Subject: eagle-shaped flapping-wing robot with bench stand

Hello,

We run a university laboratory for animal-like flying robots and also supply partner groups. We need a flapping-wing bird robot that reads as an eagle from 20 m, and a stand on which it can beat its wings for tests. We would take five a year, at about 15,000 euros each with the stand.

In the air: span at most 1.9 m, and flying mass at most 1.8 kg before payload. It cruises at 4 wing beats a second and must reach 5.5, with a stroke of at least 35 degrees that goes no lower than 10 degrees below level, because we launch by hand. It must also stop flapping and glide. Pitch and roll commands should reach full deflection within 0.2 s. We will add a camera and small computer, 150 g together, near the head, so the balance needs some trim.

We already charge protected four-cell packs: 14.8 V, 4.2 Ah, 74 x 43 x 43 mm, 290 g, with a balance socket on one end. Plan for 130 W input and 30 minutes of cruise. The pack must change without tools, and one action must cut all power with the hand clear of wings and gears.

On the bench: the stand goes on our aluminium box rail, 80 x 20 mm with a 1.5 mm wall, clamped at its ends. Please supply the stretch underneath. We need 350 mm free under the belly, and must be able to run at any beat up to 5.5 without sway building up.

Use is dry, 5 to 35 °C, with landings on grass. Regreasing after five hours of flapping is acceptable. Packed for travel, no piece may be longer than 950 mm.

I understand you have lathes, mills, sheet lasers, presses, printers and moulding machines, and suppliers for castings, gears, heat treatment, composites, coatings and circuit boards.

Kind regards

## Design

## What 5.5 beats a second does to a wing

The fastest beat sets the loads. I estimate inertia and air together as 48 N on each wing, 0.35 m from the shoulder: 48 × 0.35 = 16.8 N m. This is to be tested on the stand. The force reverses in every beat, so seats and pins in the drive need interference fits.

## Layout choices

| Question | Chosen | Alternative | Why it loses |
|---|---|---|---|
| Moving the wings | One motor, two geared cranks | A servo at each shoulder | Each needs 16.8 N m and must reverse 11 times a second |
| Cranks | Two, counter-rotating | One in the middle with two rods | Its pin swings 11.5 mm to each side, so the wings fall out of step |
| Reduction | Two stages, 6 × 7 = 42 | One stage | With a 14-tooth, module 0.5 pinion the gear needs 588 teeth and is 294 mm across |
| Tail control | Two elevons on a fixed inverted V | Whole tail on stacked pitch and roll servos | One servo carries the other, and its leads cross a moving joint |
| Body | Printed nylon | Moulded shells | Five birds a year cannot carry the moulds within the price |

## From motor to shoulder

The crank throw is 11.5 mm, the rod 75 mm and the rocker lever 37.1 mm. The wing swings from about 34 degrees above level to 6 below.

At the top of the stroke the rod meets the lever at 47 degrees, so it carries 16.8 / (0.0371 × sin 47°) = about 617 N. Its 5 × 6 mm shank sees 617 / 30 = 21 MPa.

- **Speed:** 5.5 × 60 × 42 = 13,860 rpm. A 1,400 rpm/V motor runs free at 20,720 rpm on 14.8 V, and at 16,800 rpm on a low pack, which the controller cuts off at 12 V. With 1,100 rpm/V it would miss 13,860 rpm below 12.6 V, even unloaded. The board holds the beat to 5.5.
- **Torque:** the motor gives 0.26 N m an ampere at the crank. The 7 N m peak takes 27 A, inside the limit of 28 A that is set in the 30 A controller. The need is estimated as 6.6 N m.
- **Crank bearings:** the rod pulls 18.5 mm ahead of the front bearing, and the bearings are 27.1 mm apart. From the rod alone, the front one takes 617 × 45.6 / 27.1 = 1,040 N and the rear one 420 N.
- **Teeth:** 7 N m at the crank gear's 28 mm pitch radius is 250 N, so the crank gear and the layshaft's pinion are hardened.

Two 28-tooth wheels, 70 mm apart, keep the wings in step. The crank pin sits a quarter pitch off a tooth, so the same wheel serves both sides with mirrored cranks.

Three 3 mm plates carry the drive. The reduction gears run between the main and gear plates, and the crank wheels ahead of them. Each front rocker turns on two 10 mm bushes in the 50 mm bay ahead, with the rod pulling between them. The shoulder shaft is borne by all three plates.

At a hand launch, fingers could reach the crank wheels from below. A 1 mm nylon cover therefore closes the front bay below and at the sides. It ends 40 mm above the crankshafts, and the wheels reach 37.5 mm. It weighs about 24 g, which leaves 145 g of the flying mass in hand.

## A wing that is stiff at the root and light outside

At the mouth of the rocker's socket the moment is 48 × 0.285 = 13.7 N m. A bare 6 × 4 carbon tube would see about 800 MPa there. An 8 × 6.1 sleeve over it brings this to about 300 MPa. The sleeve ends in the wrist, so the outer wing keeps only the thin tube.

Two battens and a rib fan out from the wrist. The rib meets a rear spar, which idles on its own rocker. A 0.03 mm polyester film covers the frame, and a black feather lattice gives the eagle's pattern.

## Tail and balance

Each elevon moves ±30 degrees. At an assumed 10 m/s its air moment is about 61 Pa × 0.0185 m² × 0.07 m = 0.08 N m. The servo gives 0.1 N m lasting and 0.24 N m peak at the hinge. Servos stay on the fixed tail, so no lead crosses a hinge.

The tail pulls the balance aft. The pack therefore sits in the head, with a 65 g brass weight in the nose. The pack slides 25 mm aft for trim, which moves the balance 290 × 25 / 1,655 = 4.4 mm.

## A stand that does not join in

With 332 mm of free rod, the stand is a spring under the bird. A 14 × 1.5 mm stainless tube has a bending stiffness of 225 N m². With the bird as a point mass 187 mm above the sleeve's mouth, it sways at about 8.9 Hz. Pitch inertia and the give of foot and keel bring my estimate to about 7.1 Hz. A 12 × 1.5 tube has 0.6 of the stiffness: 6.9 Hz before those losses, which leaves too little above 5.5.

The foot's four arms are screwed under the rail's top wall, close to its side walls, so the laminate plate carries no bending.

## Pieces, materials and processes

At five a year nothing gets its own mould or die.

| Pieces | Material | Process and what it asks |
|---|---|---|
| Three plates, keel, front rockers | 7075-T6 | Milled; cutter radii in inside corners |
| Connecting rods | 7075-T6 | Laser-cut, eyes reamed |
| Crank wheels | 7075-T6 | Turned, milled, hobbed |
| Motor pinion, layshaft, lay gear | 42CrMo4 | Turned and hobbed; both pinions hardened |
| Crankshafts, shoulder shafts, rear pins | 42CrMo4 | Turned |
| Crank gear, crank and rocker pins | 16MnCr5 | Turned, case-hardened, ground; gear hobbed |
| Spacers | 6061-T6 | Bar, tapped at both ends |
| Head, shells, bay cover, tray, rear rockers and bracket, wing joints, tail frames | PA12 | Nylon powder printing; hollows open for powder |
| Skins; lattices | PET; ABS | Laser-cut flat, turned over for the right side |
| Pushrods; nose weight; pads | 304 wire; brass; foam | Bent; sawn; laser-cut |
| Control board | FR4 | Four-layer board |
| Stand rail, rod | 6063-T6, 304 | Sawn; rail then milled, rod drilled |
| Stand foot, sleeve, plate | 6061-T6, 7075-T6, phenolic laminate | Milled; sleeve turned first |

Bought: motor, servos, speed controller, receiver, Hall switch, carbon tubes, bearings, bushes, plugs, fuse and fasteners.

## Leads and the power cut

The positive lead runs through a 15 A fuse and an arming plug in the right cheek, 60 mm ahead of the front plate. Pulling the plug cuts all power. A hand from the side can meet the wing, so a sign painted on the cheek, not in the model yet, is to send it in from the front. Within 100 mm of the grip's end, the wing's leading edge stays 168 − 126 = 42 mm behind the plug and, at its lowest, 76 + 16 = 92 mm above it. On a low pack the 10 A rms of the fastest beat becomes 10 × 14.8 / 12 = 12.3 A, within the sockets' 15 A but above the 0.8 × 15 = 12 A that the fuse should carry for long. A 20 A fuse has to be checked against leads and sockets before release. Servo leads run inside the tail boom. The pack's lead has a loop that pays out as the pack slides.

## Assembly and service

1. Fit bearings, shoulder shafts, spacers and motor to the main plate. Add cranks and layshaft, then close with the gear plate and keel.
2. Glue in the boom and rear bracket. Hang rods and rockers, then fit the front plate with the tray.
3. Add tail and shells, slide the bay cover on from the front, and fit the screws that hold it and the shells. Set the bird on the stand.
4. Plug in each wing and fit its two screws.

For a pack change, pull the arming plug, pull the head off its magnets, unplug the pack and open two straps.

## Check against the brief

| Target | Verdict |
|---|---|
| Span 1.9 m | Met: 1.71 m, wings level |
| Flying mass 1.8 kg | Met by the sum of the pieces, 1.65 kg; to be weighed |
| 4 and 5.5 beats a second | To be tested, also on a low pack; speed suffices on paper at 14.8 V, but the 7 N m peak is only 6 % above an estimated need, so the torque has to be worked out over a whole beat; at 12 V the motor runs free at 1,400 × 12 = 16,800 rpm, against the 13,860 that 5.5 needs |
| Stroke 35°, at most 10° below level | Met: about 40°, 6° below |
| Glide | To be tested; the controller stops the wings, but there is no brake; lift can drive the cranks back, so a latch or motor brake is to be worked out |
| Full deflection in 0.2 s | To be tested from neutral, which takes 0.1 s at the rated 300°/s; missed from one end to the other, which takes the full 0.2 s, with no time left for radio and board; that needs a faster servo |
| 150 g payload | Missed: 150 g set 80 mm ahead of the balance shifts it 6.7 mm, and the trim makes up about 4 mm; there is no mount yet |
| 130 W | To be tested: 8.8 A mean, against about 10 A rms of pulsing current at the fastest beat; also how warm the motor runs behind the bay cover |
| 30 minutes | To be tested: 80 % of 4.2 Ah at 4 A is 50 minutes |
| Pack without tools; one-action cut | Pack met; cut missed unless the hand comes from the front: further out the wings reach as far forward as the plug, which must move toward the beak until a hand from the side is clear too |
| Rail fit | Met: the foot's arms, 74 × 15 mm, fit the rail's inside of 77 × 17 mm; a 210 mm stretch is supplied |
| 350 mm under the belly | Met: 391 mm above the stand's foot |
| Any beat on the stand | Missed in one band, see below |
| Dry use, 5 to 35 °C, grass | To be tested, at both temperatures; the bay of the crank wheels is open above, and the bearings have only shields |
| Regreasing after five hours | To be tested; planned every ten |
| Longest piece 950 mm | Met: wing about 835 mm |
| Eagle at 20 m | To be judged outdoors |
| Price | Not costed; printing, bought tubes and common wheels serve it |

Weak spots still open:

- The static margin is only about 2 % of the chord and relies on the board's gyro. A balance further forward or a larger tail has to be worked out.
- Rods and rockers swing above the bay cover and stay open, and fingers can still reach the crank wheels from above. The bay needs a hood with slots for the rockers; until it has one, a launching hand must keep below the cover's edge.

## A swaying stand and a payload without a mount

The model that follows has neither of these changes yet. Both hold up its release.

- **Stand:** ripple at twice the beat meets its sway near 3.6 beats a second. Until rod, foot and keel joint are stiff enough to sway well above 2 × 5.5 = 11 Hz, to be worked out and tested, the throttle must pass 3.4 to 3.8 without dwelling.
- **Payload:** it needs a mount, to be worked out from the sizes of camera and computer, and part of the brass must come out to offset the 150 × 80 − 290 × 25 = 4,750 g mm that the pack's slide leaves.

design.py (build123d, millimetres) builds the pieces and their assembly, and ends with product, the parts list, where each made piece names the folder of its shop programs. Its other words: bodies: what moves as one, the first standing still; joins: how the copies of a body hold; joints: a tree, each at 0 in the pose drawn; loops: pins that close a linkage; couples: gears, screws, belts and cables; cables: drawn only; order: each copy with the way it comes from, and how far; show: about six seconds of the product at work; stands: false if it is held, hung or bolted down; mounted: what a wall, door or bench holds; yearly: how many are made in a year; spec: the ratings, loads, sizes and flows of such a product; drives: what moves each axis; tolerances: datums, sizes and fits that matter, by piece. Part 1 of 4:

FILE: design.py
"""Eagle ornithopter on its bench stand. The beak points to -y, the left wing to +x."""

from functools import cache
from math import acos, atan2, cos, degrees, dist, exp, hypot, pi, radians, sin, sqrt, tan

from build123d import *


# ---------------------------------------------------------------- sizes
# Heights h are measured from the crankshafts, which lie AXIS_Z above the bench.
AXIS_Z = 522
GLUE_PLAY, PRINT_PLAY, RUN_PLAY, CHAMFER, LEAD_IN = 0.1, 0.3, 0.04, 0.3, 0.5
M3_CLOSE, M3_CLEAR, M4_CLOSE, M4_CLEAR, SMALL_CLEAR, SMALL_PILOT, BOARD_PILOT = 3.2, 3.4, 4.2, 4.5, 2.5, 1.7, 2.3

# Screws: shank, head, head height, key. Those of frame, motor and stand are set with medium thread lock
M3_BUTTON, M4_BUTTON, M6_BUTTON, TAIL_PAN, BOARD_PAN = (3, 5.7, 1.65, 2), (4, 7.6, 2.2, 2.5), (6, 10.5, 3.3, 4), (2.2, 4.2, 1.8, 1.4), (2.9, 5.5, 2.4, 1.8)
M3_NUT, M4_NUT = (3, 5.5, 2.4, 4), (4, 7, 3.2, 5)  # thread, across flats, hexagon, height
M3_THREAD, M4_THREAD, STUD_THREAD, THREAD_L = (3, 0.5), (4, 0.7), (8, 1.25), 9
# Heat-set inserts: thread, hole, length
M3_INSERT, INSERT_ROOM = (3, 4, 6), 1.5

# Flanged ball bearings F6901, F6801, F694 and F684: bore, outside, width, flange, flange width
FLANGE_T = 1
INNER_RING = 0.24  # its share of the section
CRANK_BEARING, END_BEARING = (12, 24, 6, 26.5, 1.5), (12, 21, 5, 23, 1.1)
LAY_BEARING, REAR_BEARING = (4, 11, 4, 12.5, FLANGE_T), (4, 9, 4, 10.3, FLANGE_T)
# The rods run on needle bearings HK0606, the rockers in wrapped PTFE-lined bushes to ISO 3547
NEEDLES, NEEDLE_PLAY, BUSH = (6, 10, 6), 0.03, (10, 12, 9, 18, FLANGE_T)
SEAT_PRESS, PIN_PRESS, NYLON_PRESS = 0.01, 0.02, 0.05
# The rods' force reverses in every beat, so the crankshafts' bearings sit tighter, as do the wheels and their pins
CRANK_SEAT_PRESS, CRANK_PRESS = 0.02, 0.04
ROD_SEAT, ROCKER_SEAT, REAR_SEAT = NEEDLES[1] - PIN_PRESS, BUSH[1] - PIN_PRESS, REAR_BEARING[1] - NYLON_PRESS

# Gears: module, teeth, profile shift, backlash. All meshes and the needles run in lithium EP2 grease, renewed every ten hours
WHEEL = (2.5, 28, 0, 0.1)
CRANK_GEAR, LAY_PINION = (0.8, 70, -0.4, 0.06), (0.8, 10, 0.4, 0.04)
LAY_GEAR, MOTOR_PINION = (0.5, 84, -0.3, 0.05), (0.5, 14, 0.3, 0.03)
PRESSURE_ANGLE = 20
KEY_W, KEY_L, KEY_SEAT, KEY_TOP = 2, 6, 1.2, 1  # DIN 6885 A 2 x 2
SPRING_PIN = (3, 1.8, 16)  # ISO 8752: outside, bore, length

# Frame plates: the y of each rear face
FRONT_Y, MAIN_Y, GEAR_Y = -105, -52, -25
THICK, SEAT_DEPTH, WINDOW_R, POCKET_FLOOR = 3, 1.5, 3.2, 0.8
MAIN_FRONT, GEAR_FRONT, HEAD_Y = MAIN_Y - THICK, GEAR_Y - THICK, FRONT_Y - THICK
SPACER_D = 7
GEAR_SPACERS = [(22, 36), (-22, 36), (22, -62), (-22, -62)]
FRONT_SPACERS = [(36, -64), (-36, -64)]
GEAR_SPACER_L, FRONT_SPACER_L = GEAR_FRONT - MAIN_Y + 2 * SEAT_DEPTH, MAIN_FRONT - FRONT_Y
SHELL_SCREWS = [(73, 14), (-73, 14), (58, -54), (-58, -54)]
COVER_WALL, COVER_TOP, COVER_L = 1, 40, MAIN_FRONT - HEAD_Y - 1
HEAD_MAGNETS, HEAD_MAGNET, HEAD_PEGS, HEAD_PEG = [(54, 4), (-54, 4), (0, -78)], (6, 3), [(54, -4), (-54, -4)], (4, 5)
# The plates are trusses: widths of the bars that carry the rods' force and of the others, and the rims round holes
STRUT_W, RIB_W, EDGE_W, SEAT_RIM, BOLT_RIM = 10, 5, 5, 3.5, 5.5
FRONT_CORNER, CORNER_R, SHOULDER_FOOT = (38, 35), 8, (34, 40)

# Crank and rocker
CRANK_X, THROW, ROD_L = WHEEL[0] * WHEEL[1] / 2, 11.5, 75
PIVOT, LEVER, DIHEDRAL = (12, 63), (37, 3), 33
WHEEL_Y, WHEEL_T, WHEEL_BORE, HUB_D, LAND_D, LAND_T = -63, 5, 10, 16, 14.5, 0.5
WHEEL_HUB, WHEEL_PIN_AT = MAIN_FRONT - CRANK_BEARING[4] - WHEEL_Y, 3
RIM_R, SPOKES, SPOKE_W, SPOKE_FILLET = 27.5, 6, 4.5, 2.2
MAGNET, MAGNET_R = (4, 3), 23
PIN_D, PIN_HEAD, PIN_HEAD_T, PIN_COLLAR, PIN_BORE, BOSS_R = 7, 9, 1.5, (10, 0.8), (3.5, 20), 6
ROD_T, ROD_W, EYE_D, EYE_BLEND = NEEDLES[2], 5, 15, 10
CLIP_PLAY, PIN_PLAY, END_PLAY, SHAFT_END = 0.05, 0.15, 0.4, 2
ROD_Y = WHEEL_Y - WHEEL_T - PIN_COLLAR[1] - PIN_PLAY
CLIP_SMALL, CLIP_LARGE = (3.2, 7, 0.6), (5, 11, 0.7)  # DIN 6799: groove, outside, thickness
CIRCLIP, CIRCLIP_GROOVE, CIRCLIP_FLOAT, CIRCLIP_EDGE = (11.5, 15.4, 1), 1.1, 0.3, 1.5  # DIN 471 for a shaft of 12
HUB_FRONT, HUB_REAR, ROCKER_HUB_R = FRONT_Y + FLANGE_T + END_PLAY / 2, MAIN_FRONT - FLANGE_T - END_PLAY / 2, 7.5
ROCKER_Y, ARM_REAR, ARM_W, WEB_Y, WEB_T, MILL_R = -101, ROD_Y - ROD_T - END_PLAY, 5, -89, 3, 4.5
SHOULDER_D, SHOULDER_BORE, SHOULDER_SEAT, SHOULDER_COLLAR = BUSH[0] - RUN_PLAY, (7.5, 64), 11, (13, 1.5)
REAR_HUB_Y, REAR_HUB_L, REAR_HUB_R, REAR_ARM_R, LUG_Y, LUG_T, LUG_R = 68, 12, 7, 8, 82, 9, 5.5
REAR_PIN_D, REAR_PIN_HEAD, REAR_FLOAT = 5, 7, 0.5
# Discs (u, n, radius) that the outlines of the rockers and of the rear one's pocket run round
ROCKER_TOP, REAR_ROCKER_TOP = [(52, 19.5, 3), (15, 19.5, 3)], [(52, 21.5, 3), (30, 21.5, 3)]
REAR_POCKET, REAR_FLOOR = [(12.5, 1, 5.5), (37, 3, 6.7), (50.5, 20, 2.5), (30, 20, 2.5)], 1.1

# Reduction
MOTOR_H, MOTOR_D, MOTOR_L, MOTOR_SHAFT, MOTOR_SHAFT_L, MOTOR_HOLE, MOTOR_BASE = -41, 28, 34, 3.17, 12, 9, 6
MOTOR_THREADS = [(r * cos(radians(a)), r * sin(radians(a))) for r, a in ((8, 30), (9.5, 120), (8, 210), (9.5, 300))]
MOTOR_SCREWS = [(x, MOTOR_H - h) for x, h in MOTOR_THREADS]
PINION_L, PINION_BORE = 7, 3.15
LAY_PINION_L, LAY_LAND, LAY_SEAT = 8.5, 5.4, 6
# The two steel gears are cups: hub diameter, length, width of the teeth, inside of the rim, web, and the diameter and circle of six holes
CRANK_CUP, LAY_CUP, LIGHT_HOLES, CUP_ROOT = (16, 18, 7, 49, 1.5, 13, 16.3), (11, 10, 4, 37, 1.5, 10, 12.3), 6, 1
CRANK_GEAR_Y, GEAR_PIN_AT, CRANK_BORE, CRANK_CORE = -49, 6.5, (8, 30), 5

# Keel and tail boom
BOOM, BOOM_H, BOOM_END, KEEL_T, BELLY_H = (10, 8), 30, 178, 12, -92
KEEL_SCREWS, STUD_DEPTH = [(0, 17), (0, -62)], 13
KEEL = [(GEAR_Y, 36.5), (GEAR_Y, -68), (-8, -84), (-8, BELLY_H), (8, BELLY_H), (8, BELLY_H + STUD_DEPTH), (-4, BELLY_H + STUD_DEPTH), (-15, -66), (-15, -56),
        (-21, 8), (-15, 12), (-15, 23.5), (-5, 23.5), (-5, 36.5)]  # y, h
COLLAR_WALL, BRACKET_L, BRACKET_W, TAIL_POST, TAIL_POST_WALL = 1.3, 16, 3.5, (22, 9), 0.9

# Battery tray in the head, and what it carries, as (y, h)
# With the pack at its front stop the bird balances at 28 % of the mean chord; it slides 25 aft to trim a payload
BATTERY, BATTERY_R, BATTERY_AT, BALANCE_SOCKET = (74, 43, 43), 10.5, (-175, -21), (4, 15, 7)
PAD, PAD_SQUEEZE, PAD_PITCH = (20, 24, 3), 1, 25
PAD_ROOM = PAD[2] - PAD_SQUEEZE
TRAY_WALL, TRAY_X, TRAY_FLOOR, TRAY_STOP = 1.6, BATTERY[1] / 2 + PAD_ROOM, BATTERY_AT[1] - BATTERY[2] / 2 - PAD_ROOM, BATTERY_AT[0] - BATTERY[0] / 2 - PAD_ROOM
TRAY_TOP = 26
TRAY_SIDE = [(HEAD_Y, 10), (-120, 10), (-124, TRAY_TOP), (-131, TRAY_TOP), (-156, -7), (-182, -7), (TRAY_STOP - TRAY_WALL, -24), (TRAY_STOP - TRAY_WALL, -60), (HEAD_Y, -60)]
TRAY_SCREWS, TRAY_BOSS = [(14, 5.5), (-14, 5.5), (14, -51), (-14, -51)], (8, 9)
STRAP, STRAPS_Y, STRAP_SLOT = (12, 1), (-158, -182), (13, -30)  # width, thickness; where the slots begin in floor and wall
BRIDGE_Y, BRIDGE_H, BRIDGE_T, BATTERY_SOCKET_X, FUSE_X = -128, 17, 3, 12, -10
ARMING_AT, ARMING_X, ARMING_PANEL, ARMING_HOLE = (-168, -16), -46, (19, 12), (14, 9)
BOARD, BOARD_R, BOARD_AT, BOARD_PITCH, BOARD_HOLE, BOARD_BOSS = (66, 40, 1.6), 3, (-132, -18), 30.5, 3.2, (6.5, 4.5)
BOARD_HOLES = [(a * BOARD_PITCH / 2, b * BOARD_PITCH / 2) for a in (-1, 1) for b in (-1, 1)]
BOARD_SOCKETS = {"J1": (27.5, 13.5), "J2": (27.5, 4.5), "J3": (27.5, -4.5), "J4": (27.5, -13.5), "J5": (-27.5, 0)}
SOCKET_PITCH, SOCKET_H, CORE_D = 2.54, (7.5, 14), 1.1  # Molex KK 254
ESC, ESC_AT, RECEIVER, RECEIVER_AT, AERIAL = (45, 24, 9), (-132, -18), (24, 15, 5), (-167, -21), (1.2, 0, 31)
SOCKET, SOCKET_R, SOCKET_FLANGE, SOCKET_L = (11, 6), 2, 1.5, 8  # XT30 panel socket: 15 A lasting, 30 A peak
PLUG, PLUG_PRESS, PLUG_GRIP, ARMING_GRIP = (9, 4), 0.08, 9, 22
FUSE_HOLDER, FUSE, BLADE, BLADE_PITCH = (16, 7, 12), (10.9, 3.8, 8.8), (2.8, 0.8, 7.5), 8.1  # ISO 8820-3 mini blade fuse
CABLE_CLIP, CLIP_MOUTH, HALL_CLIP, PHASE_CLIP_Y = (8, 12, 1), (8, 4), (-62, -18), -134  # base; opening
HALL_D, HALL_L, HALL_OUT = 5, 12, 5
LUG_W, LUG_L, LUG_DEPTH, REAR_SCREW, LUG_FLOOR, WELL_D, WELL_BOSS_D = 8, 24, 9, (224, 29), 3, 6.4, 8.4

# Head and body. Rows: y and h of the crown, y and h of the underside, half width
BODY_ROWS = [(MAIN_Y, 66, MAIN_Y, -95, 79), (0, 67, 0, -98, 77), (60, 69, 60, -92, 71), (120, 69, 120, -73, 61), (170, 65, 170, -45, 47),
             (205, 58, 205, -16, 31), (226, 47, 226, 10, 16), (233, 33, 233, 27, 2.5)]
HEAD_ROWS = [(HEAD_Y, 40, HEAD_Y, -93, 66), (-135, 39, -135, -78, 62), (-160, 34, -160, -63, 55), (-185, 24, -185, -54, 47), (-208, 8, -206, -54, 37),
             (-228, -13, -222, -55, 24), (-243, -28, -234, -56, 13), (-255, -38, -245, -57, 8.5), (-264, -52, -256, -63, 5), (-263, -68, -262, -71, 1)]
BODY_EGG, HEAD_EGG, WALL, HEAD_WALL = 0.14, 0.1, 0.8, 0.8
# From this row on the head is solid: it takes a nose landing ahead of the battery, and holds the weight that balances the tail
FACE_ROW, NOSE_WEIGHT, NOSE_WEIGHT_AT = 4.7, (22, 20), (-236.5, -37)
# Sculpting of the head: a line of (row, degrees from the crown), its width and its height
BROW = ([(5.5, 40), (5, 45), (4.5, 51), (4, 56), (3.5, 60), (3, 63), (2.3, 66)], 5.5, 4)
SOCKET_OF_EYE = ([(5, 66), (4.6, 68), (4.25, 70), (3.8, 73)], 7.5, -4.5)
GAPE = ([(7, 125), (6.6, 110), (6, 102), (5.2, 99), (4.6, 104), (4.1, 110)], 1.8, -1.3)
FOREHEAD = ([(5.2, 0), (4.6, 0), (4, 0)], 9, -1.5)
EYE, EYE_R, EYE_SUNK, NOSTRIL, NOSTRIL_R, CERE_ROW = (4.3, 69), 5.5, 7.2, (5.9, 52), 2.2, 5.5
HEAD_FEATHERS, FEATHER_ROW, FEATHER_RISE, CERE_STEP = 16, 1.3, 1.2, 0.3
ROCKER_SLOT, TAIL_SLOT, SHOULDER_NOTCH = (65, 93, 44), (152, 195, 16), (MAIN_Y, GEAR_Y + 2, 46)  # from y, to y, and the lowest h or the width
PEGS, PEG_D, PEG_HOLE, PEG_L, PEG_BOSS = [(10, 63), (122, 65), (90, -80)], 3, 3.7, 4, 6

# Wing, as (u, v): u outward from the shoulder, v aft
# Each wing moves as one flat panel; the sag of its film and the twist of its battens under air load are left out
SPAR_N, REAR_SPAR_N = 25, 27  # heights of the spars above the shoulder
SKIN_T, LATTICE_T, VEIN_W, LEAST_CELL = 0.03, 0.3, 2, 12
WRIST, SPAR_SWEEP = (352, -123), -6
SPAR, REAR_SPAR, BATTEN, RIB = (6, 4), (4, 2.5), (4, 2.5), (3, 0)  # outside, bore
SPAR_SLEEVE, SPAR_SCREW_AT = (8, 6 + GLUE_PLAY), 10  # doubles the spar from its root through the wrist
SPAR_IN, SPAR_OUT, REAR_SPAR_SWEEP, REAR_SPAR_L = 338, 297, -16.5, 370
FAN = {"long": (7, 30, 426), "short": (23.5, 28, 412), "rib": (70, 9, 284)}  # angle, gap at the wrist, length
RIB_JOINT_AT, RIB_JOINT_GAP, JOINT_T, JOINT_WALL, WRIST_BACK, WRIST_ARM, GRIP = 98, 3, 7.5, 1.6, 30, 58, 28
FAN_DEPTH = JOINT_T / 2  # battens and rib stand in closed sockets, which take their bending on both strokes
SPAR_DEPTH = SPAR_SLEEVE[0] / 2 + JOINT_WALL  # the wrist closes round the sleeve likewise, under the film
WRIST_BLEND, WRIST_CHAMFER = 1.5, 3  # between its arms; along the sleeve
WRIST_CORE = (-22, 54, 50, 20)  # it is solid this far along spar, battens and rib, past the floors of their sockets
SKIN_N = SPAR_N + SPAR_DEPTH
HOLDER_W, HOLDER_L, HOLDER_FLOOR, SKIN_GAP = 11, 57, 4, 1
REAR_HOLDER_L, REAR_HOLDER_T, REAR_HOLDER_OFF, REAR_SCREW_AT = 46, 9, 1.9, (38, 3.9)  # length, height, offset aft; along and behind the spar
TAPE_T, TAPE_LAP, TAPE_GAP, FAN_CLEAR = 0.05, 5, 2, 72  # tape pockets hold each rod to the film
ROOT_U = 10
LEADING_EDGE = [(22, -116), (140, -124), (240, -137), (295, -156), (350, -167), (420, -174), (500, -178), (590, -181), (700, -170), (760, -145),
                (810, -105), (836, -65), (843, -20), (836, 28), (817, 65), (763, 109), (720, 121), (682, 135), (646, 146), (608, 157)]
ROOT_VEIN = [(72, -94), (72, -79), (46, -76), (42, 0), (45, 50), (79, 46), (79, 76), (47, 90), (42, 150)]
COVERTS = [
    [(46, -76), (72, -79), (98, -78), (124, -80), (150, -83), (176, -86), (202, -88), (228, -91), (254, -94), (280, -97), (306, -100), (332, -102), (356, -103), (377, -109), (391, -127)],
    [(45, -54), (60, -54), (88, -55), (114, -55), (138, -57), (164, -60), (190, -63), (216, -66), (242, -68), (268, -70), (294, -72), (320, -74), (346, -75), (372, -78), (398, -86), (416, -106), (424, -131)],
    [(43, -30), (72, -30), (97, -30), (124, -31), (150, -33), (174, -35), (200, -38), (227, -40), (254, -41), (278, -42), (302, -46), (328, -48), (354, -48), (380, -47), (404, -50), (428, -57), (447, -70), (460, -88), (474, -112), (482, -137)],
    [(42, -4), (58, -4), (82, -2), (108, -4), (139, -10), (168, -8), (198, -12), (234, -16), (268, -18), (292, -35)],
    [(43, 22), (76, 20), (102, 20), (129, 18), (160, 18), (188, 16), (218, 14), (246, 6), (262, -12)],
    [(47, 90), (80, 88), (113, 81), (140, 76), (168, 68), (193, 60), (220, 58), (245, 51), (270, 42), (295, 32), (328, 27), (357, 16), (384, 4), (403, -4), (428, -6), (453, -6), (478, -4), (497, -16),
     (516, -28), (537, -40), (550, -62), (553, -86), (554, -114), (552, -140), (548, -162)]]
SECONDARIES = [[(84, 93), (80, 125), (68, 156)], [(122, 85), (116, 122), (103, 153)], [(160, 76), (158, 116), (143, 153)], [(207, 67), (198, 115), (182, 157)],
               [(238, 60), (233, 110), (217, 162)], [(278, 48), (272, 110), (255, 164)], [(317, 38), (314, 105), (302, 164)], [(350, 27), (360, 95), (347, 167)],
               [(378, 12), (403, 85), (399, 167)], [(400, 0), (434, 85), (444, 168)], [(428, -4), (464, 75), (480, 166)], [(474, 0), (510, 75), (531, 157)],
               [(506, -16), (562, 55), (604, 150)], [(524, -27), (585, 48), (645, 128)]]
PRIMARIES = [[(540, -40), (620, 42), (722, 103), (748, 106), (755, 88), (720, 62), (682, 37)], [(645, 128), (674, 123), (672, 77)],
             [(549, -49), (612, -4), (682, 37), (750, 51), (812, 53), (818, 46), (815, 38), (758, 12), (696, -15)],
             [(558, -73), (622, -40), (696, -15), (760, -10), (820, -12), (827, -18), (823, -26), (760, -44), (688, -58)],
             [(557, -91), (620, -70), (688, -58), (760, -55), (826, -56), (832, -62), (827, -69), (762, -85), (690, -97)],
             [(558, -119), (622, -103), (690, -97), (740, -99), (779, -105), (784, -114), (776, -122), (735, -130), (690, -134), (622, -138), (552, -140)],
             [(690, -134), (690, -148), (680, -158), (615, -166), (548, -162), (510, -158), (462, -160), (400, -160), (342, -151), (336, -137), (334, -121)],
             [(462, -160), (474, -150), (482, -137)], [(350, -123), (385, -145), (432, -161)], [(424, -131), (412, -146), (400, -160)]]

# Tail, as (u, v) on each half: u outward from the ridge, v aft
TAIL_AT, TAIL_RISE, ANHEDRAL, HINGE_V, HINGE_SWEEP = (160, 78), 6, 25, 166, 12
RIDGE_FROM, RIDGE_L, EDGE_ANGLE, EDGE_FROM, EDGE_L = 12, 308, 50, 12, 166
TAIL_DECK, DECK_T, RIDGE_RIB, LEAD_HOLE = [(0, -4), (7, -1), (34, 33), (36, 72), (0, 72)], 1.1, (4.2, 6), ((8, 21), 6)
DECK_STUB = ((32, 44), 4, 10)
TAIL_SKIN = [(0, 66), (37, 66), (36, 42), (42, 46), (114, 133)]
MIDDLE_FEATHER = [(41, 316), (24, 326), (0, 324)]
TAIL_COVERTS = [[(12, 67), (17, 115), (11, 161)], [(27, 67), (39, 112), (35, 156)], [(40, 58), (60, 105), (60, 151)], [(54, 62), (82, 105), (86, 145)]]
# Along the hinge: a outward, b aft
HINGE_L, HINGE_GAP, HINGE_N, KNUCKLE_R, KNUCKLE_L, KNUCKLE_PLAY = 116, 1.5, -2.6, 2.6, 6, 0.3
BAR_FROM, BAR_W, BAR_T, BAR_WALL, KNUCKLES, HINGE_PIN = 3.5, 6, 5, 1, (12, 104), 2
QUILLS = [[(7, 2.5), (10, 80), (15, 157)], [(28, 2.5), (43, 95), (43, 170)], [(48, 2.5), (67, 90), (70, 168)], [(68, 2.5), (92, 85), (99, 162)],
          [(90, 2.5), (111, 79), (122, 157)], [(113, 2.5), (131, 80), (140, 146)]]
ELEVON_RIBS, ELEVON_RIB, ELEVON_RIB_L, ELEVON_GRIP = [(10, 88), (54, 82), (109, 78)], (1.5, 0), 130, 18  # a and angle
POST_A, POST_H, POST, POST_FOOT, POST_SCREWS, POST_HOLE_N = 58, 50, (6, 6), (34, 3), 24, 23
POST_HOLES = [POST_HOLE_N + 10 * k for k in range(3)]
SERVO, SERVO_B, SERVO_SHAFT, SERVO_TAB, SERVO_HOLES, SERVO_TOP = (12, 22.5, 22.5), -120, 5.5, (16, 2.5, 32), 28, 27
ARM_AT, ARM_T, ARM_L, TAIL_PILOT = 30, 2, 17, 7.5
WIRE_D, WIRE_HOLE, WIRE_BEND, WIRE_OFF, WIRE_LEG, WIRE_HOOK = 1.5, 1.8, 2.25, 2.4, 12, 6
KEEPER_W, KEEPER_T, KEEPER_AT, KEEPER_JAW, KEEPER_MOUTH = 4, 1.2, 7, 3, 0.9

# Stand
RAIL, RAIL_WALL, RAIL_FROM, RAIL_L = (80, 20), 1.5, -95, 210
RIVET_NUT, PLATE_WASHER = (9, 6, 14), (12, 6.4, 1.6)  # outside, bore, length
PLATE, PLATE_T, PLATE_SCREWS, M6_CLEAR = 150, 5, 116, 6.6
PLATE_POCKET, PLATE_POCKET_PITCH, PLATE_POCKET_DEPTH = (66, 60, 18), (72, 78), 3  # length, width, corner radius
FOOT_D, FOOT_H, FOOT_PLAY = 28, 8, 0.5
# The foot's four arms lie inside the rail and are screwed to it beside the side walls, where it is stiff
FOOT_ARM_W, FOOT_ARM_H, FOOT_FLOOR, FOOT_PITCH, RAIL_WINDOW = 8, 15, 1.5, (44, 66), (56, 76, MILL_R)
FOOT_SCREWS = [(a * FOOT_PITCH[0] / 2, b * FOOT_PITCH[1] / 2) for a in (-1, 1) for b in (-1, 1)]
FOOT_TOP = RAIL_WALL + PLATE_T + FOOT_H
FOOT_SOCKET = FOOT_TOP + FOOT_ARM_H - FOOT_FLOOR
STAND_D = 14  # stout enough to keep the bird's sway above its fastest beat
STAND_WALL, STAND_PLAY = 1.5, 0.1
STAND_BORE = STAND_D - 2 * STAND_WALL
SLEEVE_D, SLEEVE_L, SLEEVE_BORE_L, STUD_L, STUD_RELIEF = 20, 65, 40, 14, (6.2, 2)
SLEEVE_NECK = (16, 8)  # passes the shells and seats on the keel
SLEEVE_FLATS, FLATS_L, SLIT, CROSS_BOLT_AT = 18, 24, (2, 30), 14  # a bolt through the rod draws the slit shut
STAND_L = AXIS_Z + BELLY_H - SLEEVE_L + SLEEVE_BORE_L - RAIL[1] - PLATE_T - FOOT_H + FOOT_SOCKET

UP, DOWN = (Align.CENTER, Align.CENTER, Align.MIN), (Align.CENTER, Align.CENTER, Align.MAX)


# ---------------------------------------------------------------- layout
def polar(origin, length, angle):
    return origin[0] + length * cos(radians(angle)), origin[1] + length * sin(radians(angle))


def bearing_to(a, b):
    return degrees(atan2(b[1] - a[1], b[0] - a[0]))


def knee(a, first, b, second, side):
    """The point that lies first from a and second from b."""
    span = dist(a, b)
    return polar(a, first, bearing_to(a, b) + side * degrees(acos((first**2 + span**2 - second**2) / (2 * first * span))))


def centres(a, b):
    return a[0] * (a[1] + b[1]) / 2


def meshed(turn, gear, at, mate, mate_at):
    """The turn at which the mate's gaps take the gear's teeth."""
    line = bearing_to(at, mate_at)
    return line + 180 + 180 / mate[1] - (turn - line) * gear[1] / mate[1]


def tip_d(gear):
    return gear[0] * (gear[1] + 2 + 2 * gear[2])


def both(points):
    return [*points, *[(-x, y) for x, y in reversed(points)]]


def ahead(at, y, turn=0):
    """On an axis along the bird, z toward the beak."""
    return Pos(at[0], y, at[1]) * Rot(90, 0, 0) * Rot(0, 0, turn)


def astern(at, y, turn=0):
    return ahead(at, y, turn) * Rot(180, 0, 0)


def beside(at, x, way=1):
    """On an axis across the keel, z toward the left (way 1) or the right."""
    return Location(Plane((x, *at), x_dir=(0, 1, 0), z_dir=(way, 0, 0)))


def laid(start, angle, n):
    """Lying in a wing or tail panel, z along the rod."""
    return Pos(*start, n) * Rot(0, 0, angle - 90) * Rot(-90, 0, 0)


def other(place):
    """The same place on the right side."""
    p, o = place.position, place.orientation
    return Location((-p.X, p.Y, p.Z), (o.X, -o.Y, -o.Z))


def pair(*places):
    return [*places, *map(other, places)]


def flipped(place, thickness):
    """A flat piece, and the same piece turned over for the right side."""
    return [place, other(place) * Pos(0, 0, thickness) * Rot(0, 180, 0)]


CRANKS, MOTOR = [(CRANK_X, 0), (-CRANK_X, 0)], (0, MOTOR_H)
LAY = knee(CRANKS[0], centres(CRANK_GEAR, LAY_PINION), MOTOR, centres(LAY_GEAR, MOTOR_PINION), 1)
ROCKER_PIN = polar(PIVOT, hypot(*LEVER), DIHEDRAL + bearing_to((0, 0), LEVER))
CRANK_PIN = knee(CRANKS[0], THROW, ROCKER_PIN, ROD_L, -1)
CRANK_TURN = bearing_to(CRANKS[0], CRANK_PIN)
PIN_PHASE = -90 / WHEEL[1]  # a quarter pitch, so that two like wheels mesh with their cranks mirrored
WHEEL_TURNS = [CRANK_TURN - PIN_PHASE, 180 - CRANK_TURN - PIN_PHASE]
LAY_TURN = meshed(CRANK_TURN, CRANK_GEAR, CRANKS[0], LAY_PINION, LAY)
MOTOR_TURN = meshed(LAY_TURN, LAY_GEAR, LAY, MOTOR_PINION, MOTOR)
ROD_EYES = [Pos(0, 0, ROD_T), Pos(ROD_L, 0, ROD_T)]
PIN_AT, MAGNET_AT, HALL = polar((0, 0), THROW, PIN_PHASE), polar((0, 0), -MAGNET_R, PIN_PHASE), (-CRANK_X - MAGNET_R, 0)
WHEEL_PIN = Pos(0, 0, -WHEEL_PIN_AT) * Rot(0, 0, PIN_PHASE) * Rot(90, 0, 0)

SPAR_ROOT, RIB_JOINT = polar(WRIST, -SPAR_IN, SPAR_SWEEP), polar(WRIST, RIB_JOINT_AT, FAN["rib"][0])
REAR_SPAR_ROOT = polar(RIB_JOINT, -RIB_JOINT_GAP - REAR_SPAR_L, REAR_SPAR_SWEEP)
SLEEVE_LENGTH = SPAR_IN + WRIST_ARM
SPAR_AT, REAR_SPAR_AT = laid(SPAR_ROOT, SPAR_SWEEP, SPAR_N), laid(REAR_SPAR_ROOT, REAR_SPAR_SWEEP, REAR_SPAR_N)
SPAR_SCREW = SPAR_AT * Pos(HOLDER_W / 2, 0, SPAR_SCREW_AT) * Rot(0, 90, 0)
PINCH_SCREW = REAR_SPAR_AT * Pos(-REAR_SCREW_AT[1], -REAR_HOLDER_T / 2, REAR_SCREW_AT[0]) * Rot(90, 0, 0)

BIRD = Pos(0, 0, AXIS_Z)
WING = Pos(PIVOT[0], 0, PIVOT[1]) * Rot(0, -DIHEDRAL, 0)
TAIL = Pos(0, *TAIL_AT) * Rot(TAIL_RISE, 0, 0)
PANEL = TAIL * Rot(0, ANHEDRAL, 0)
ON_HINGE = Pos(0, HINGE_V) * Rot(0, 0, -HINGE_SWEEP)
HINGE = PANEL * ON_HINGE
OUTBOARD = Rot(0, 90, 0)
RIDGE = TAIL * laid((0, RIDGE_FROM), 90, -BATTEN[0] / 2 / cos(radians(ANHEDRAL)))
EDGE_ROD = PANEL * laid(polar((0, 0), EDGE_FROM, EDGE_ANGLE), EDGE_ANGLE, -RIB[0] / 2)
POST_B, ARM_FACE = BAR_FROM + BAR_W / 2, POST_A + POST[0] / 2
ELEVON_RODS = [laid((a, POST_B), angle, -ELEVON_RIB[0] / 2) for a, angle in ELEVON_RIBS]
SERVO_AT = HINGE * Pos(ARM_FACE - ARM_AT - ARM_T, SERVO_B, SERVO[0] / 2) * OUTBOARD
SERVO_SCREWS = [(0, SERVO[1] / 2 - SERVO_SHAFT + way * SERVO_HOLES / 2) for way in (-1, 1)]
PUSHROD_L, HOOK_DROP = POST_B - SERVO_B, 2 * WIRE_OFF + ARM_T
BOOM_AT, WALL_X = astern((0, BOOM_H), HEAD_Y), TRAY_X + TRAY_WALL
BOARD_PLACE = beside(BOARD_AT, WALL_X + BOARD_BOSS[1]) * Rot(0, 0, 90)
SOCKETS = [beside(ARMING_AT, ARMING_X, -1), ahead((BATTERY_SOCKET_X, BRIDGE_H), BRIDGE_Y)]
FUSE_PLACE, NOSE_PLACE = ahead((FUSE_X, BRIDGE_H), BRIDGE_Y), astern((0, NOSE_WEIGHT_AT[1]), NOSE_WEIGHT_AT[0])

# Turned pieces, as (diameter, length) from z = 0
# Each crankshaft is located at its front bearing, between wheel and circlip, and floats in the rear one
# A second circlip behind that keeps the flanges of both bearings to their plates
CRANKSHAFT_Y = WHEEL_Y - WHEEL_T
CIRCLIPS_Y = [MAIN_FRONT - CRANK_BEARING[4] + CRANK_BEARING[2] + PIN_PLAY, GEAR_Y + END_BEARING[4] + CIRCLIP_FLOAT]
CRANKSHAFT = [(WHEEL_BORE + CRANK_PRESS, WHEEL_T + WHEEL_HUB), (CRANK_BEARING[0], CIRCLIPS_Y[1] + CIRCLIP_GROOVE + CIRCLIP_EDGE - WHEEL_Y - WHEEL_HUB)]
CROSS_HOLES = [Pos(0, 0, z) * Rot(90, 0, 0) for z in (WHEEL_T + WHEEL_PIN_AT, CRANK_GEAR_Y + GEAR_PIN_AT - CRANKSHAFT_Y)]
JOURNAL = (LAY_BEARING[0], LAY_BEARING[2])
LAYSHAFT_Y = MAIN_Y + FLANGE_T - JOURNAL[1]
LAY_SEAT_L = GEAR_FRONT - MAIN_Y - 2 * (FLANGE_T + 1) - END_PLAY - LAY_PINION_L
LAYSHAFT = [JOURNAL, (LAY_LAND, 1), (LAY_SEAT + PIN_PRESS, LAY_SEAT_L), (tip_d(LAY_PINION), LAY_PINION_L), (LAY_LAND, 1), JOURNAL]
LAY_PINION_AT = JOURNAL[1] + 1 + LAY_SEAT_L
LAY_KEY = LAY_PINION_AT - KEY_L / 2 - 1
CRANK_PIN_STEPS = [(PIN_D + CRANK_PRESS, WHEEL_T + WHEEL_HUB - 2 * LAND_T), PIN_COLLAR, (NEEDLES[0], ROD_T + SHAFT_END + 1)]
CRANK_PIN_GROOVE = CRANK_PIN_STEPS[0][1] + PIN_COLLAR[1] + ROD_T + 2 * PIN_PLAY
ROCKER_PIN_STEPS = [(PIN_HEAD, PIN_HEAD_T), (PIN_D + PIN_PRESS, ARM_REAR - ROCKER_Y), (NEEDLES[0], ROD_T + SHAFT_END + 1)]
ROCKER_PIN_GROOVE = ROD_Y + END_PLAY - ROCKER_Y + PIN_HEAD_T
REAR_PIN_Y = LUG_Y + LUG_T + PIN_HEAD_T
REAR_GROOVE = REAR_PIN_Y - REAR_HUB_Y + FLANGE_T + REAR_FLOAT
REAR_SHANK = LUG_Y + LUG_T - REAR_HUB_Y - REAR_HUB_L - FLANGE_T - REAR_FLOAT
REAR_PIN_STEPS = [(REAR_PIN_HEAD, PIN_HEAD_T), (REAR_PIN_D + 2 * NYLON_PRESS, REAR_SHANK), (REAR_BEARING[0], REAR_GROOVE + SHAFT_END - PIN_HEAD_T - REAR_SHANK)]
SHOULDER_SHAFT = [(SHOULDER_D, GEAR_Y - MAIN_Y - SHOULDER_COLLAR[1]), SHOULDER_COLLAR, (SHOULDER_SEAT + 2 * PIN_PRESS, THICK - PIN_PLAY),
                  (SHOULDER_D, MAIN_FRONT + PIN_PLAY - FRONT_Y + SEAT_DEPTH)]
SLEEVE = [(SLEEVE_D, SLEEVE_L - SLEEVE_NECK[1]), SLEEVE_NECK, STUD_RELIEF, (STUD_THREAD[0], STUD_L - STUD_RELIEF[1])]
CROSS_BOLT = Pos(SLEEVE_FLATS / 2, 0, CROSS_BOLT_AT) * OUTBOARD


def length_of(steps):
    return sum(length for _, length in steps)


# ---------------------------------------------------------------- shapes that several pieces share
def contour(steps):
    """The (radius, z) corners of a stepped shaft with chamfered ends."""
    points, z = [], 0
    for d, length in steps:
        points += [(d / 2, z), (d / 2, z + length)]
        z += length
    first, last = points[0][0], points[-1][0]
    return [(first - CHAMFER, 0), (first, CHAMFER), *points[1:-1], (last, z - CHAMFER), (last - CHAMFER, z)]


def shaft(steps):
    with BuildPart() as part:
        with BuildSketch(Plane.XZ):
            Polygon((0, 0), *contour(steps), (0, length_of(steps)), align=None)
        revolve(axis=Axis.Z)
    return part.part


def tube(outside, bore, length):
    with BuildPart() as part:
        Cylinder(outside / 2, length, align=UP)
        if bore:
            Hole(bore / 2)
    return part.part


def drilled(d, depth):
    """A blind hole down from z = 0, with the drill's point."""
    with BuildPart() as part:
        with BuildSketch(Plane.XZ):
            Polygon((0, 0), (d / 2, 0), (d / 2, -depth), (0, -depth - d / 2 * tan(radians(20))), align=None)
        revolve(axis=Axis.Z)
    return part.part


def tapped(d, pitch, depth):
    return Pos(0, 0, -depth) * tube(d, 0, depth) + drilled(d - pitch, depth + 4 * pitch)


def teeth(gear):
    """An involute spur gear with a tooth on +x."""
    module, count, shift, backlash = gear
    alpha, pitch = radians(PRESSURE_ANGLE), module * count / 2
    base, root, tip = pitch * cos(alpha), pitch - module * (1.25 - shift), tip_d(gear) / 2
    low = max(base, root + module / 4)

    def half(r):
        slope = acos(base / r)
        return degrees((pi / 2 + 2 * shift * tan(alpha) - backlash / module) / count + tan(alpha) - alpha - tan(slope) + slope)

    flank = [(r, half(r)) for r in (low, (low + tip) / 2, tip)]
    tooth = [*[(r, -a) for r, a in flank], (tip, 0), *flank[::-1], (root, 180 / count)]
    points = [polar((0, 0), r, a + 360 * k / count) for k in range(count) for r, a in tooth]
    with BuildSketch() as sketch:
        add(Face(Wire(arcs(points + points[:1]))))
    return sketch.sketch


def arcs(points):
    """Arcs through each three points in turn."""
    return [Edge.make_three_point_arc(*points[k:k + 3]) for k in range(0, len(points) - 2, 2)]


def lines(points):
    return [Edge.make_line(a, b) for a, b in zip(points, points[1:])]


def keyed_bore(d):
    with BuildSketch() as sketch:
        Circle(d / 2)
        Rectangle(d / 2 + KEY_TOP, KEY_W, align=(Align.MIN, Align.CENTER))
    return sketch.sketch


def key_place(d, z):
    return Location(Plane((d / 2 - KEY_SEAT, 0, z), x_dir=(0, 0, 1), z_dir=(1, 0, 0)))


def rounded(points, radius):
    with BuildSketch() as sketch:
        Polygon(*(points if sum(a[0] * b[1] - a[1] * b[0] for a, b in zip(points, points[1:] + points[:1])) > 0 else points[::-1]), align=None)
        if radius:
            fillet(sketch.vertices(), radius)
    return sketch.sketch


def belt(discs):
    """The outline of a belt round discs (x, y, radius) that are listed anticlockwise."""
    normals = [bearing_to(a, b) - degrees(acos((a[2] - b[2]) / dist(a[:2], b[:2]))) for a, b in zip(discs, discs[1:] + discs[:1])]
    edges = []
    for k, disc in enumerate(discs):
        before, after, following = normals[k - 1], normals[k], discs[(k + 1) % len(discs)]
        edges += arcs([polar(disc, disc[2], a) for a in (before, before + (after - before) % 360 / 2, after)])
        edges += lines([polar(disc, disc[2], after), polar(following, following[2], after)])
    return Face(Wire(edges))


def skin_point(rows, egg, row, angle):
    """A point of a sculpted skin, between its rows and at an angle from the crown."""
    k = min(max(int(row), 0), len(rows) - 2)
    s, b, c = row - k, rows[k], rows[k + 1]
    a = rows[k - 1] if k else [2 * p - q for p, q in zip(b, c)]
    d = rows[k + 2] if k + 2 < len(rows) else [2 * q - p for p, q in zip(b, c)]
    y1, h1, y0, h0, half = (q + s / 2 * (r - p + s * (2 * p - 5 * q + 4 * r - t + s * (3 * (q - r) + t - p))) for p, q, r, t in zip(a, b, c, d))
    high = cos(radians(angle))
    return Vector(half * sin(radians(angle)) * (1 + egg * high), (y1 + y0 + (y1 - y0) * high) / 2, (h1 + h0 + (h1 - h0) * high) / 2)


def skin_ring(rows, egg, row, count, lift):
    """A flat section of the skin, lifted off it by lift(point, row, angle)."""
    flat = (skin_point(rows, egg, row, 0) - skin_point(rows, egg, row, 180)).cross(Vector(1, 0, 0)).normalized()
    points = []
    for k in range(count):
        angle = (360 * k / count + 90) % 360 - 180
        point = skin_point(rows, egg, row, angle)
        out = (skin_point(rows, egg, row, angle + 0.1) - skin_point(rows, egg, row, angle - 0.1)).cross(flat).normalized()
        along = skin_point(rows, egg, row + 0.001, angle) - point
        points.append(point + out * lift(point, row, abs(angle)) * min(hypot(1, along.dot(out) / along.dot(flat)), 4))
    return Wire([Edge.make_spline(points, periodic=True, parameters=list(range(count + 1)))])


def skin(rows, egg, first, last, sections, count, lift):
    return Solid.make_loft([skin_ring(rows, egg, first + (last - first) * k / sections, count, lift) for k in range(sections + 1)])


@cache
def body_skin():
    return skin(BODY_ROWS, BODY_EGG, 0, 7, 21, 24, lambda *_: 0)


@cache
def body_room():
    return skin(BODY_ROWS, BODY_EGG, -1 / 3, 19 / 3, 20, 24, lambda point, row, _: -WALL - 0.4 * max(0, row - 5.5))


def on_head(row, angle):
    return skin_point(HEAD_ROWS, HEAD_EGG, row, angle)


@cache
def head_stroke(stroke):
    """Points along a sculpted line, each with its share of the height, which fades at both ends."""
    line = (BROW, SOCKET_OF_EYE, GAPE, FOREHEAD)[stroke][0]
    points = [tuple(on_head(p[0] + (q[0] - p[0]) * k / 8, p[1] + (q[1] - p[1]) * k / 8)) for p, q in zip(line, line[1:]) for k in range(8)]
    return [(point, sqrt(sin(pi * (k + 0.5) / len(points)))) for k, point in enumerate(points)]


def face_relief(point):
    spot = (abs(point.X), point.Y, point.Z)
    return sum(height * max(share * exp(-(dist(spot, p) / width) ** 2) for p, share in head_stroke(k))
               for k, (_, width, height) in enumerate((BROW, SOCKET_OF_EYE, GAPE, FOREHEAD)))


def plumage(row, angle):
    """Staggered streaks of feathers that rise toward their tips and end at the cere."""
    streak, across = divmod(angle * HEAD_FEATHERS / 180 + 0.5, 1)
    along = ((CERE_ROW - row) / FEATHER_ROW + 0.4 * streak) % 1
    size = min(1, (CERE_ROW - row) / 3)
    return CERE_STEP + FEATHER_RISE * size * sin(pi * across) * (0.1 + 0.9 * sin(pi * along**2)) if row < CERE_ROW else 0


def scallops(notches, bulge):
    """The rounded tips of a row of feathers."""
    return [Edge.make_three_point_arc(a, ((a[0] + b[0]) / 2 - bulge * (b[1] - a[1]), (a[1] + b[1]) / 2 + bulge * (b[0] - a[0])), b) for a, b in zip(notches, notches[1:])]


def marks(edges):
    return [tuple(edge @ (k / steps))[:2] for edge in edges for steps in [max(2, round(edge.length / 5))] for k in range(steps + 1)]


def landed(path, spots):
    """The path with each end moved onto the vein that passes close by."""
    def end(point):
        spot = min(spots, key=lambda s: dist(s, point))
        return spot if dist(spot, point) < 7 else point
    return [end(path[0]), *path[1:-1], end(path[-1])]


def wing_veins():
    veins = lines(ROOT_VEIN) + lines([ROOT_VEIN[0], COVERTS[2][-1]])
    spots = marks(veins)
    for row in COVERTS:
        row = landed(row, spots)
        new = scallops(row, 0.3)
        for notch in row[1:-1]:
            way = radians(bearing_to(notch, (min(notch[0] + 8, WRIST[0] - 8), WRIST[1] - 14)))
            aside = lambda s: abs((s[0] - notch[0]) * sin(way) - (s[1] - notch[1]) * cos(way))
            root = min(spots, key=lambda s: dist(s, notch) + 4 * aside(s))
            new += lines([root, notch]) if dist(root, notch) > VEIN_W else []
        veins, spots = veins + new, spots + marks(new)
    veins += trailing_edge()
    for path in SECONDARIES + PRIMARIES:
        new = arcs(landed(path, spots))
        veins, spots = veins + new, spots + marks(new)
    return veins


def trailing_edge():
    return scallops([ROOT_VEIN[-1], *[path[-1] for path in SECONDARIES]], 0.16)


def lattice(veins):
    """Webs along the veins; cells too small to cut stay filled."""
    with BuildSketch() as sketch:
        add([SlotArc(vein, VEIN_W, mode=Mode.PRIVATE) for vein in veins])
    net = sketch.face()
    return Face(net.outer_wire(), [cell for cell in net.inner_wires() if Face(cell).area > LEAST_CELL])


def groove(d, length):
    """An open bed along z for a glued rod; its mouth looks toward -y."""
    with BuildPart() as part:
        with BuildSketch():
            Circle((d + PRINT_PLAY) / 2)
            Rectangle(d + PRINT_PLAY, d, align=(Align.CENTER, Align.MAX))
        extrude(amount=length)
    return part.part


def rod_socket(d, length):
    """A closed bed along z for a glued rod, with a lead-in at its far end."""
    with BuildPart() as part:
        add(tube(d + PRINT_PLAY, 0, length))
        add(Pos(0, 0, length) * lead_in(d + PRINT_PLAY))
    return part.part


def fan_place(name):
    angle, gap, _ = FAN[name]
    return laid(polar(WRIST, gap, angle), angle, SKIN_N - FAN_DEPTH)


def strip(start, angle, length, width, ends=SlotOverall):
    """A bar in plan from start along the angle."""
    with BuildSketch() as sketch:
        with Locations(Pos(*polar(start, length / 2, angle)) * Rot(0, 0, angle)):
            ends(length, width)
    return sketch.sketch


def bar(a, b, width):
    return strip(a, bearing_to(a, b), dist(a, b), width, Rectangle)


def disc(at, d):
    with BuildSketch() as sketch:
        with Locations(at):
            Circle(d / 2)
    return sketch.sketch

def eased(faces, radius):
    """The faces that a cutter can enter, with its radius in their corners."""
    with BuildSketch() as sketch:
        for face in faces:
            if 2 * face.area / face.outer_wire().length > 1.2 * radius:
                add(offset(offset(face, -radius, mode=Mode.PRIVATE), radius, mode=Mode.PRIVATE))
    return sketch.sketch


def blended(shapes, radius):
    """The outline round the shapes, with a cutter's radius in its inside corners."""
    with BuildSketch() as sketch:
        add(shapes)
    return Face(sketch.face().outer_wire().offset_2d(radius).offset_2d(-radius))


def from_hinge(a, b):
    return tuple((ON_HINGE * Pos(a, b)).position)[:2]


def lead_in(d, width=CHAMFER):
    """The chamfer at the mouth of a hole that runs down from z = 0."""
    with BuildPart() as part:
        Cone(d / 2, d / 2 + width, width, align=DOWN)
    return part.part


def mouths(seats, z, way=1):
    """Lead-ins of the seats (diameter, places) in a face that looks up (way 1) or down."""
    return [Pos(*place, z) * Rot(90 - 90 * way, 0, 0) * lead_in(d) for d, places in seats for place in places]


def insert_hole(insert):
    """Radius and depth of the hole that an insert is melted into."""
    return insert[1] / 2, insert[2] + INSERT_ROOM


def well():
    """The way to a sunken screw head, which bears on z = 0."""
    return tube(WELL_D, 0, 40) + Pos(0, 0, -LUG_FLOOR - 1) * tube(PEG_HOLE, 0, 10)


def right_hand(left):
    with BuildPart() as part:
        add(mirror(left, Plane.YZ, mode=Mode.PRIVATE))
    return part.part


# ---------------------------------------------------------------- head and body
def make_head():
    eye, nostril = on_head(*EYE), on_head(*NOSTRIL)
    eye -= (eye - on_head(EYE[0], 180 - EYE[1]).project_to_plane(Plane.YZ)).normalized() * EYE_SUNK
    with BuildPart() as room:
        add(skin(HEAD_ROWS, HEAD_EGG, -0.06, FACE_ROW, 24, 64, lambda point, row, _: face_relief(point) + CERE_STEP - HEAD_WALL - 0.4 * max(0, row - 3)))
        # Lugs for the magnets and pegs by which the head pulls off for the battery
        for lug, outward in zip(HEAD_MAGNETS + HEAD_PEGS, (0, 180, 270, 0, 180)):
            extrude(ahead(lug, HEAD_Y) * strip(polar((0, 0), -BOLT_RIM, outward), outward, LUG_L, 2 * BOLT_RIM), HEAD_MAGNET[1] + 2, mode=Mode.SUBTRACT)
    with BuildPart() as head:
        add(skin(HEAD_ROWS, HEAD_EGG, 0, 9, 54, 128, lambda point, row, angle: face_relief(point) + plumage(row, angle)))
        with Locations(*pair(Pos(eye))):
            Sphere(EYE_R)
        with Locations(*pair(Pos(nostril))):
            Sphere(NOSTRIL_R, mode=Mode.SUBTRACT)
        add(room.part, mode=Mode.SUBTRACT)
        add(NOSE_PLACE * tube(NOSE_WEIGHT[0] + PRINT_PLAY, 0, NOSE_WEIGHT[1] + 2), mode=Mode.SUBTRACT)
        with Locations(*[astern(magnet, HEAD_Y) for magnet in HEAD_MAGNETS]):
            Hole((HEAD_MAGNET[0] + PRINT_PLAY) / 2, HEAD_MAGNET[1])
        add([astern(peg, HEAD_Y - 1) * shaft([(HEAD_PEG[0], HEAD_PEG[1] + 1)]) for peg in HEAD_PEGS])
        # The arming plug stands out of the right cheek, ahead of the gears. The painted sign that sends the hand in from the front is left out
        with BuildSketch(Plane(SOCKETS[0])):
            RectangleRounded(*ARMING_HOLE, WINDOW_R)
        extrude(amount=ARMING_GRIP, mode=Mode.SUBTRACT)
    return head.part


def make_nose_weight():
    return shaft([NOSE_WEIGHT])


@cache
def half_shell():
    screws = SHELL_SCREWS[::2]
    with BuildPart() as room:
        add(body_room())
        # Lugs at the rim, and bosses along the seam
        for screw in screws:
            extrude(astern(screw, MAIN_Y) * strip((-LUG_W / 2, 0), 0, LUG_L, LUG_W), LUG_DEPTH, mode=Mode.SUBTRACT)
        with Locations(beside(REAR_SCREW, -1)):
            Cylinder(WELL_BOSS_D / 2, 40, align=UP, mode=Mode.SUBTRACT)
        for peg in PEGS:
            extrude(beside(peg, -1) * strip((0, -PEG_BOSS / 2 * (1 if peg[1] > 0 else -1)), 90 if peg[1] > 0 else -90, 16, PEG_BOSS), 7, mode=Mode.SUBTRACT)
    with BuildPart() as shell:
        add(body_skin())
        add(room.part, mode=Mode.SUBTRACT)
        Box(200, 600, 300, align=(Align.MIN, Align.CENTER, Align.CENTER), mode=Mode.INTERSECT)
        # Slots for the rear rocker and the tail root, and the hole for the stand
        with Locations((0, *ROCKER_SLOT[::2])):
            Box(200, ROCKER_SLOT[1] - ROCKER_SLOT[0], 40, align=(Align.CENTER, Align.MIN, Align.MIN), mode=Mode.SUBTRACT)
        extrude(Plane.XY.offset(ROCKER_SLOT[2]) * strip((0, TAIL_SLOT[0]), 90, TAIL_SLOT[1] - TAIL_SLOT[0], TAIL_SLOT[2]), 40, mode=Mode.SUBTRACT)
        with Locations((0, 0, BELLY_H)):
            Hole(SLEEVE_NECK[0] / 2 + 0.5, 15)
        with Locations(*[ahead(screw, MAIN_Y) for screw in screws]):
            Hole(*insert_hole(M3_INSERT))
        # Room for the shoulder shafts and the top of the gear plate
        with BuildSketch(Plane.XY.offset(ROCKER_SLOT[2])):
            with Locations((0, SHOULDER_NOTCH[0])):
                RectangleRounded(SHOULDER_NOTCH[2], 2 * (SHOULDER_NOTCH[1] - SHOULDER_NOTCH[0]), 2)
        extrude(amount=40, mode=Mode.SUBTRACT)
    return shell.part


def make_left_shell():
    with BuildPart() as shell:
        add(half_shell())
        with Locations(*[beside(peg, 0, -1) for peg in PEGS]):
            Hole(PEG_HOLE / 2, PEG_L + 0.5)
        with Locations(beside(REAR_SCREW, 0, -1)):
            Hole(*insert_hole(M3_INSERT))
    return shell.part


def make_right_shell():
    with BuildPart() as shell:
        add(right_hand(half_shell()))
        for peg in PEGS:
            add(beside(peg, -1) * shaft([(PEG_D, PEG_L + 1)]))
        add(beside(REAR_SCREW, -LUG_FLOOR, -1) * well(), mode=Mode.SUBTRACT)
    return shell.part


# ---------------------------------------------------------------- frame
CRANK_SEATS, END_SEATS = [(CRANK_BEARING[1] - CRANK_SEAT_PRESS, CRANKS)], [(END_BEARING[1] - CRANK_SEAT_PRESS, CRANKS)]
LAY_SEATS, SHOULDER_SEATS, SHAFT_SEATS = [(LAY_BEARING[1] - SEAT_PRESS, [LAY])], [(SHOULDER_SEAT, both([PIVOT]))], [(BUSH[0], both([PIVOT]))]
BOOM_HOLE, SPACER_SEATS = (BOOM[0] + GLUE_PLAY, [(0, BOOM_H)]), [(SPACER_D + RUN_PLAY, GEAR_SPACERS)]
MAIN_HOLES = [(M3_CLEAR, GEAR_SPACERS + FRONT_SPACERS + SHELL_SCREWS), (M3_CLOSE, MOTOR_SCREWS), (HALL_D + GLUE_PLAY, [HALL]), (MOTOR_HOLE, [MOTOR]),
              (BOOM[0] + 2 * PRINT_PLAY, BOOM_HOLE[1])]
GEAR_HOLES = [(M3_CLEAR, GEAR_SPACERS), (M4_CLEAR, KEEL_SCREWS), BOOM_HOLE]
FRONT_HOLES = [(M3_CLEAR, FRONT_SPACERS + TRAY_SCREWS), (M4_CLEAR, both([PIVOT])), (HEAD_MAGNET[0] + GLUE_PLAY, HEAD_MAGNETS), (HEAD_PEG[0] + PRINT_PLAY, HEAD_PEGS)]


def cells(outline, left_bars, shapes):
    """The openings that remain of an outline between the bars (from, to, width) of both sides and further shapes."""
    with BuildSketch() as sketch:
        add(outline)
        add([bar((way * a[0], a[1]), (way * b[0], b[1]), width) for a, b, width in left_bars for way in (1, -1)] + shapes, mode=Mode.SUBTRACT)
    return eased(sketch.faces(), WINDOW_R).faces()


def rims(seats):
    return [disc(place, d + 2 * SEAT_RIM) for d, places in seats for place in places]


def main_outline(inset=0):
    rim = [skin_point(BODY_ROWS, BODY_EGG, 0, -15 * k) for k in range(25)]
    outline = Wire(arcs([(p.X, p.Z) for p in rim]))
    return Face(outline.offset_2d(-inset) if inset else outline)


@cache
def main_cells():
    crank, upper, lower = CRANKS[0], GEAR_SPACERS[0], GEAR_SPACERS[2]
    bars = [(crank, PIVOT, STRUT_W + 2), (crank, (0, 0), STRUT_W - 2), (upper, (0, BOOM_H), RIB_W), (crank, polar(crank, 50, 0), RIB_W), (crank, polar(crank, 50, 55), RIB_W),
            (crank, LAY, STRUT_W - 2), (LAY, MOTOR, STRUT_W - 2), (MOTOR, lower, RIB_W), (lower, FRONT_SPACERS[0], STRUT_W), (FRONT_SPACERS[0], (52, -74), RIB_W),
            (crank, SHELL_SCREWS[2], RIB_W), ((0, PIVOT[1]), PIVOT, 2 * ROCKER_HUB_R)]
    shapes = [*rims(CRANK_SEATS + SHOULDER_SEATS + LAY_SEATS + [BOOM_HOLE, (HALL_D, both([HALL]))]), disc(MOTOR, MOTOR_D),
              *[disc(place, 2 * BOLT_RIM) for place in GEAR_SPACERS + FRONT_SPACERS + SHELL_SCREWS]]
    found = cells(main_outline(EDGE_W), bars, shapes)
    pockets = [cell for cell in found if abs(cell.center().X) > CRANK_X and cell.center().Y > MOTOR_H / 1.5]
    return [cell for cell in found if cell not in pockets], pockets


def make_main_plate():
    openings, pockets = main_cells()
    with BuildPart() as plate:
        with BuildSketch() as outline:
            add(main_outline())
            add(belt([(*PIVOT, BUSH[3] / 2), (-PIVOT[0], PIVOT[1], BUSH[3] / 2), (-SHOULDER_FOOT[0], SHOULDER_FOOT[1], CORNER_R), (*SHOULDER_FOOT, CORNER_R)]))
            fillet([v for v in outline.vertices() if PIVOT[0] + ROCKER_HUB_R < abs(v.X) < SHOULDER_FOOT[0] - CORNER_R / 2 and v.Y > 0], CORNER_R)
            add(openings, mode=Mode.SUBTRACT)
        extrude(amount=THICK)
        extrude(pockets, THICK - POCKET_FLOOR, dir=(0, 0, 1), mode=Mode.SUBTRACT)
        for d, places in MAIN_HOLES + CRANK_SEATS + LAY_SEATS + SHOULDER_SEATS:
            with Locations(*places):
                Hole(d / 2)
        with Locations(*GEAR_SPACERS):
            Hole(SPACER_SEATS[0][0] / 2, SEAT_DEPTH)
        add(mouths(LAY_SEATS + SHOULDER_SEATS + SPACER_SEATS, 0, -1) + mouths(CRANK_SEATS, THICK), mode=Mode.SUBTRACT)
    return plate.part


@cache
def gear_truss():
    crank, upper, lower = CRANKS[0], GEAR_SPACERS[0], GEAR_SPACERS[2]
    bars = [(crank, PIVOT, STRUT_W), (crank, (0, 0), RIB_W), (upper, (0, BOOM_H), RIB_W + 2), (crank, LAY, RIB_W + 2), (LAY, lower, RIB_W), (lower, KEEL_SCREWS[1], STRUT_W + 2),
            ((0, PIVOT[1]), PIVOT, STRUT_W)]
    with BuildSketch() as truss:
        add([bar((way * a[0], a[1]), (way * b[0], b[1]), width) for a, b, width in bars for way in (1, -1)])
        add([*rims(END_SEATS + SHAFT_SEATS + LAY_SEATS + [BOOM_HOLE]), disc((-LAY[0], LAY[1]), STRUT_W), bar((0, 0), (0, BOOM_H), STRUT_W)])
        add([disc(place, 2 * BOLT_RIM + 1) for place in GEAR_SPACERS + KEEL_SCREWS])
    return truss.face()


def gear_cells():
    return eased([Face(wire) for wire in gear_truss().inner_wires()], WINDOW_R).faces()
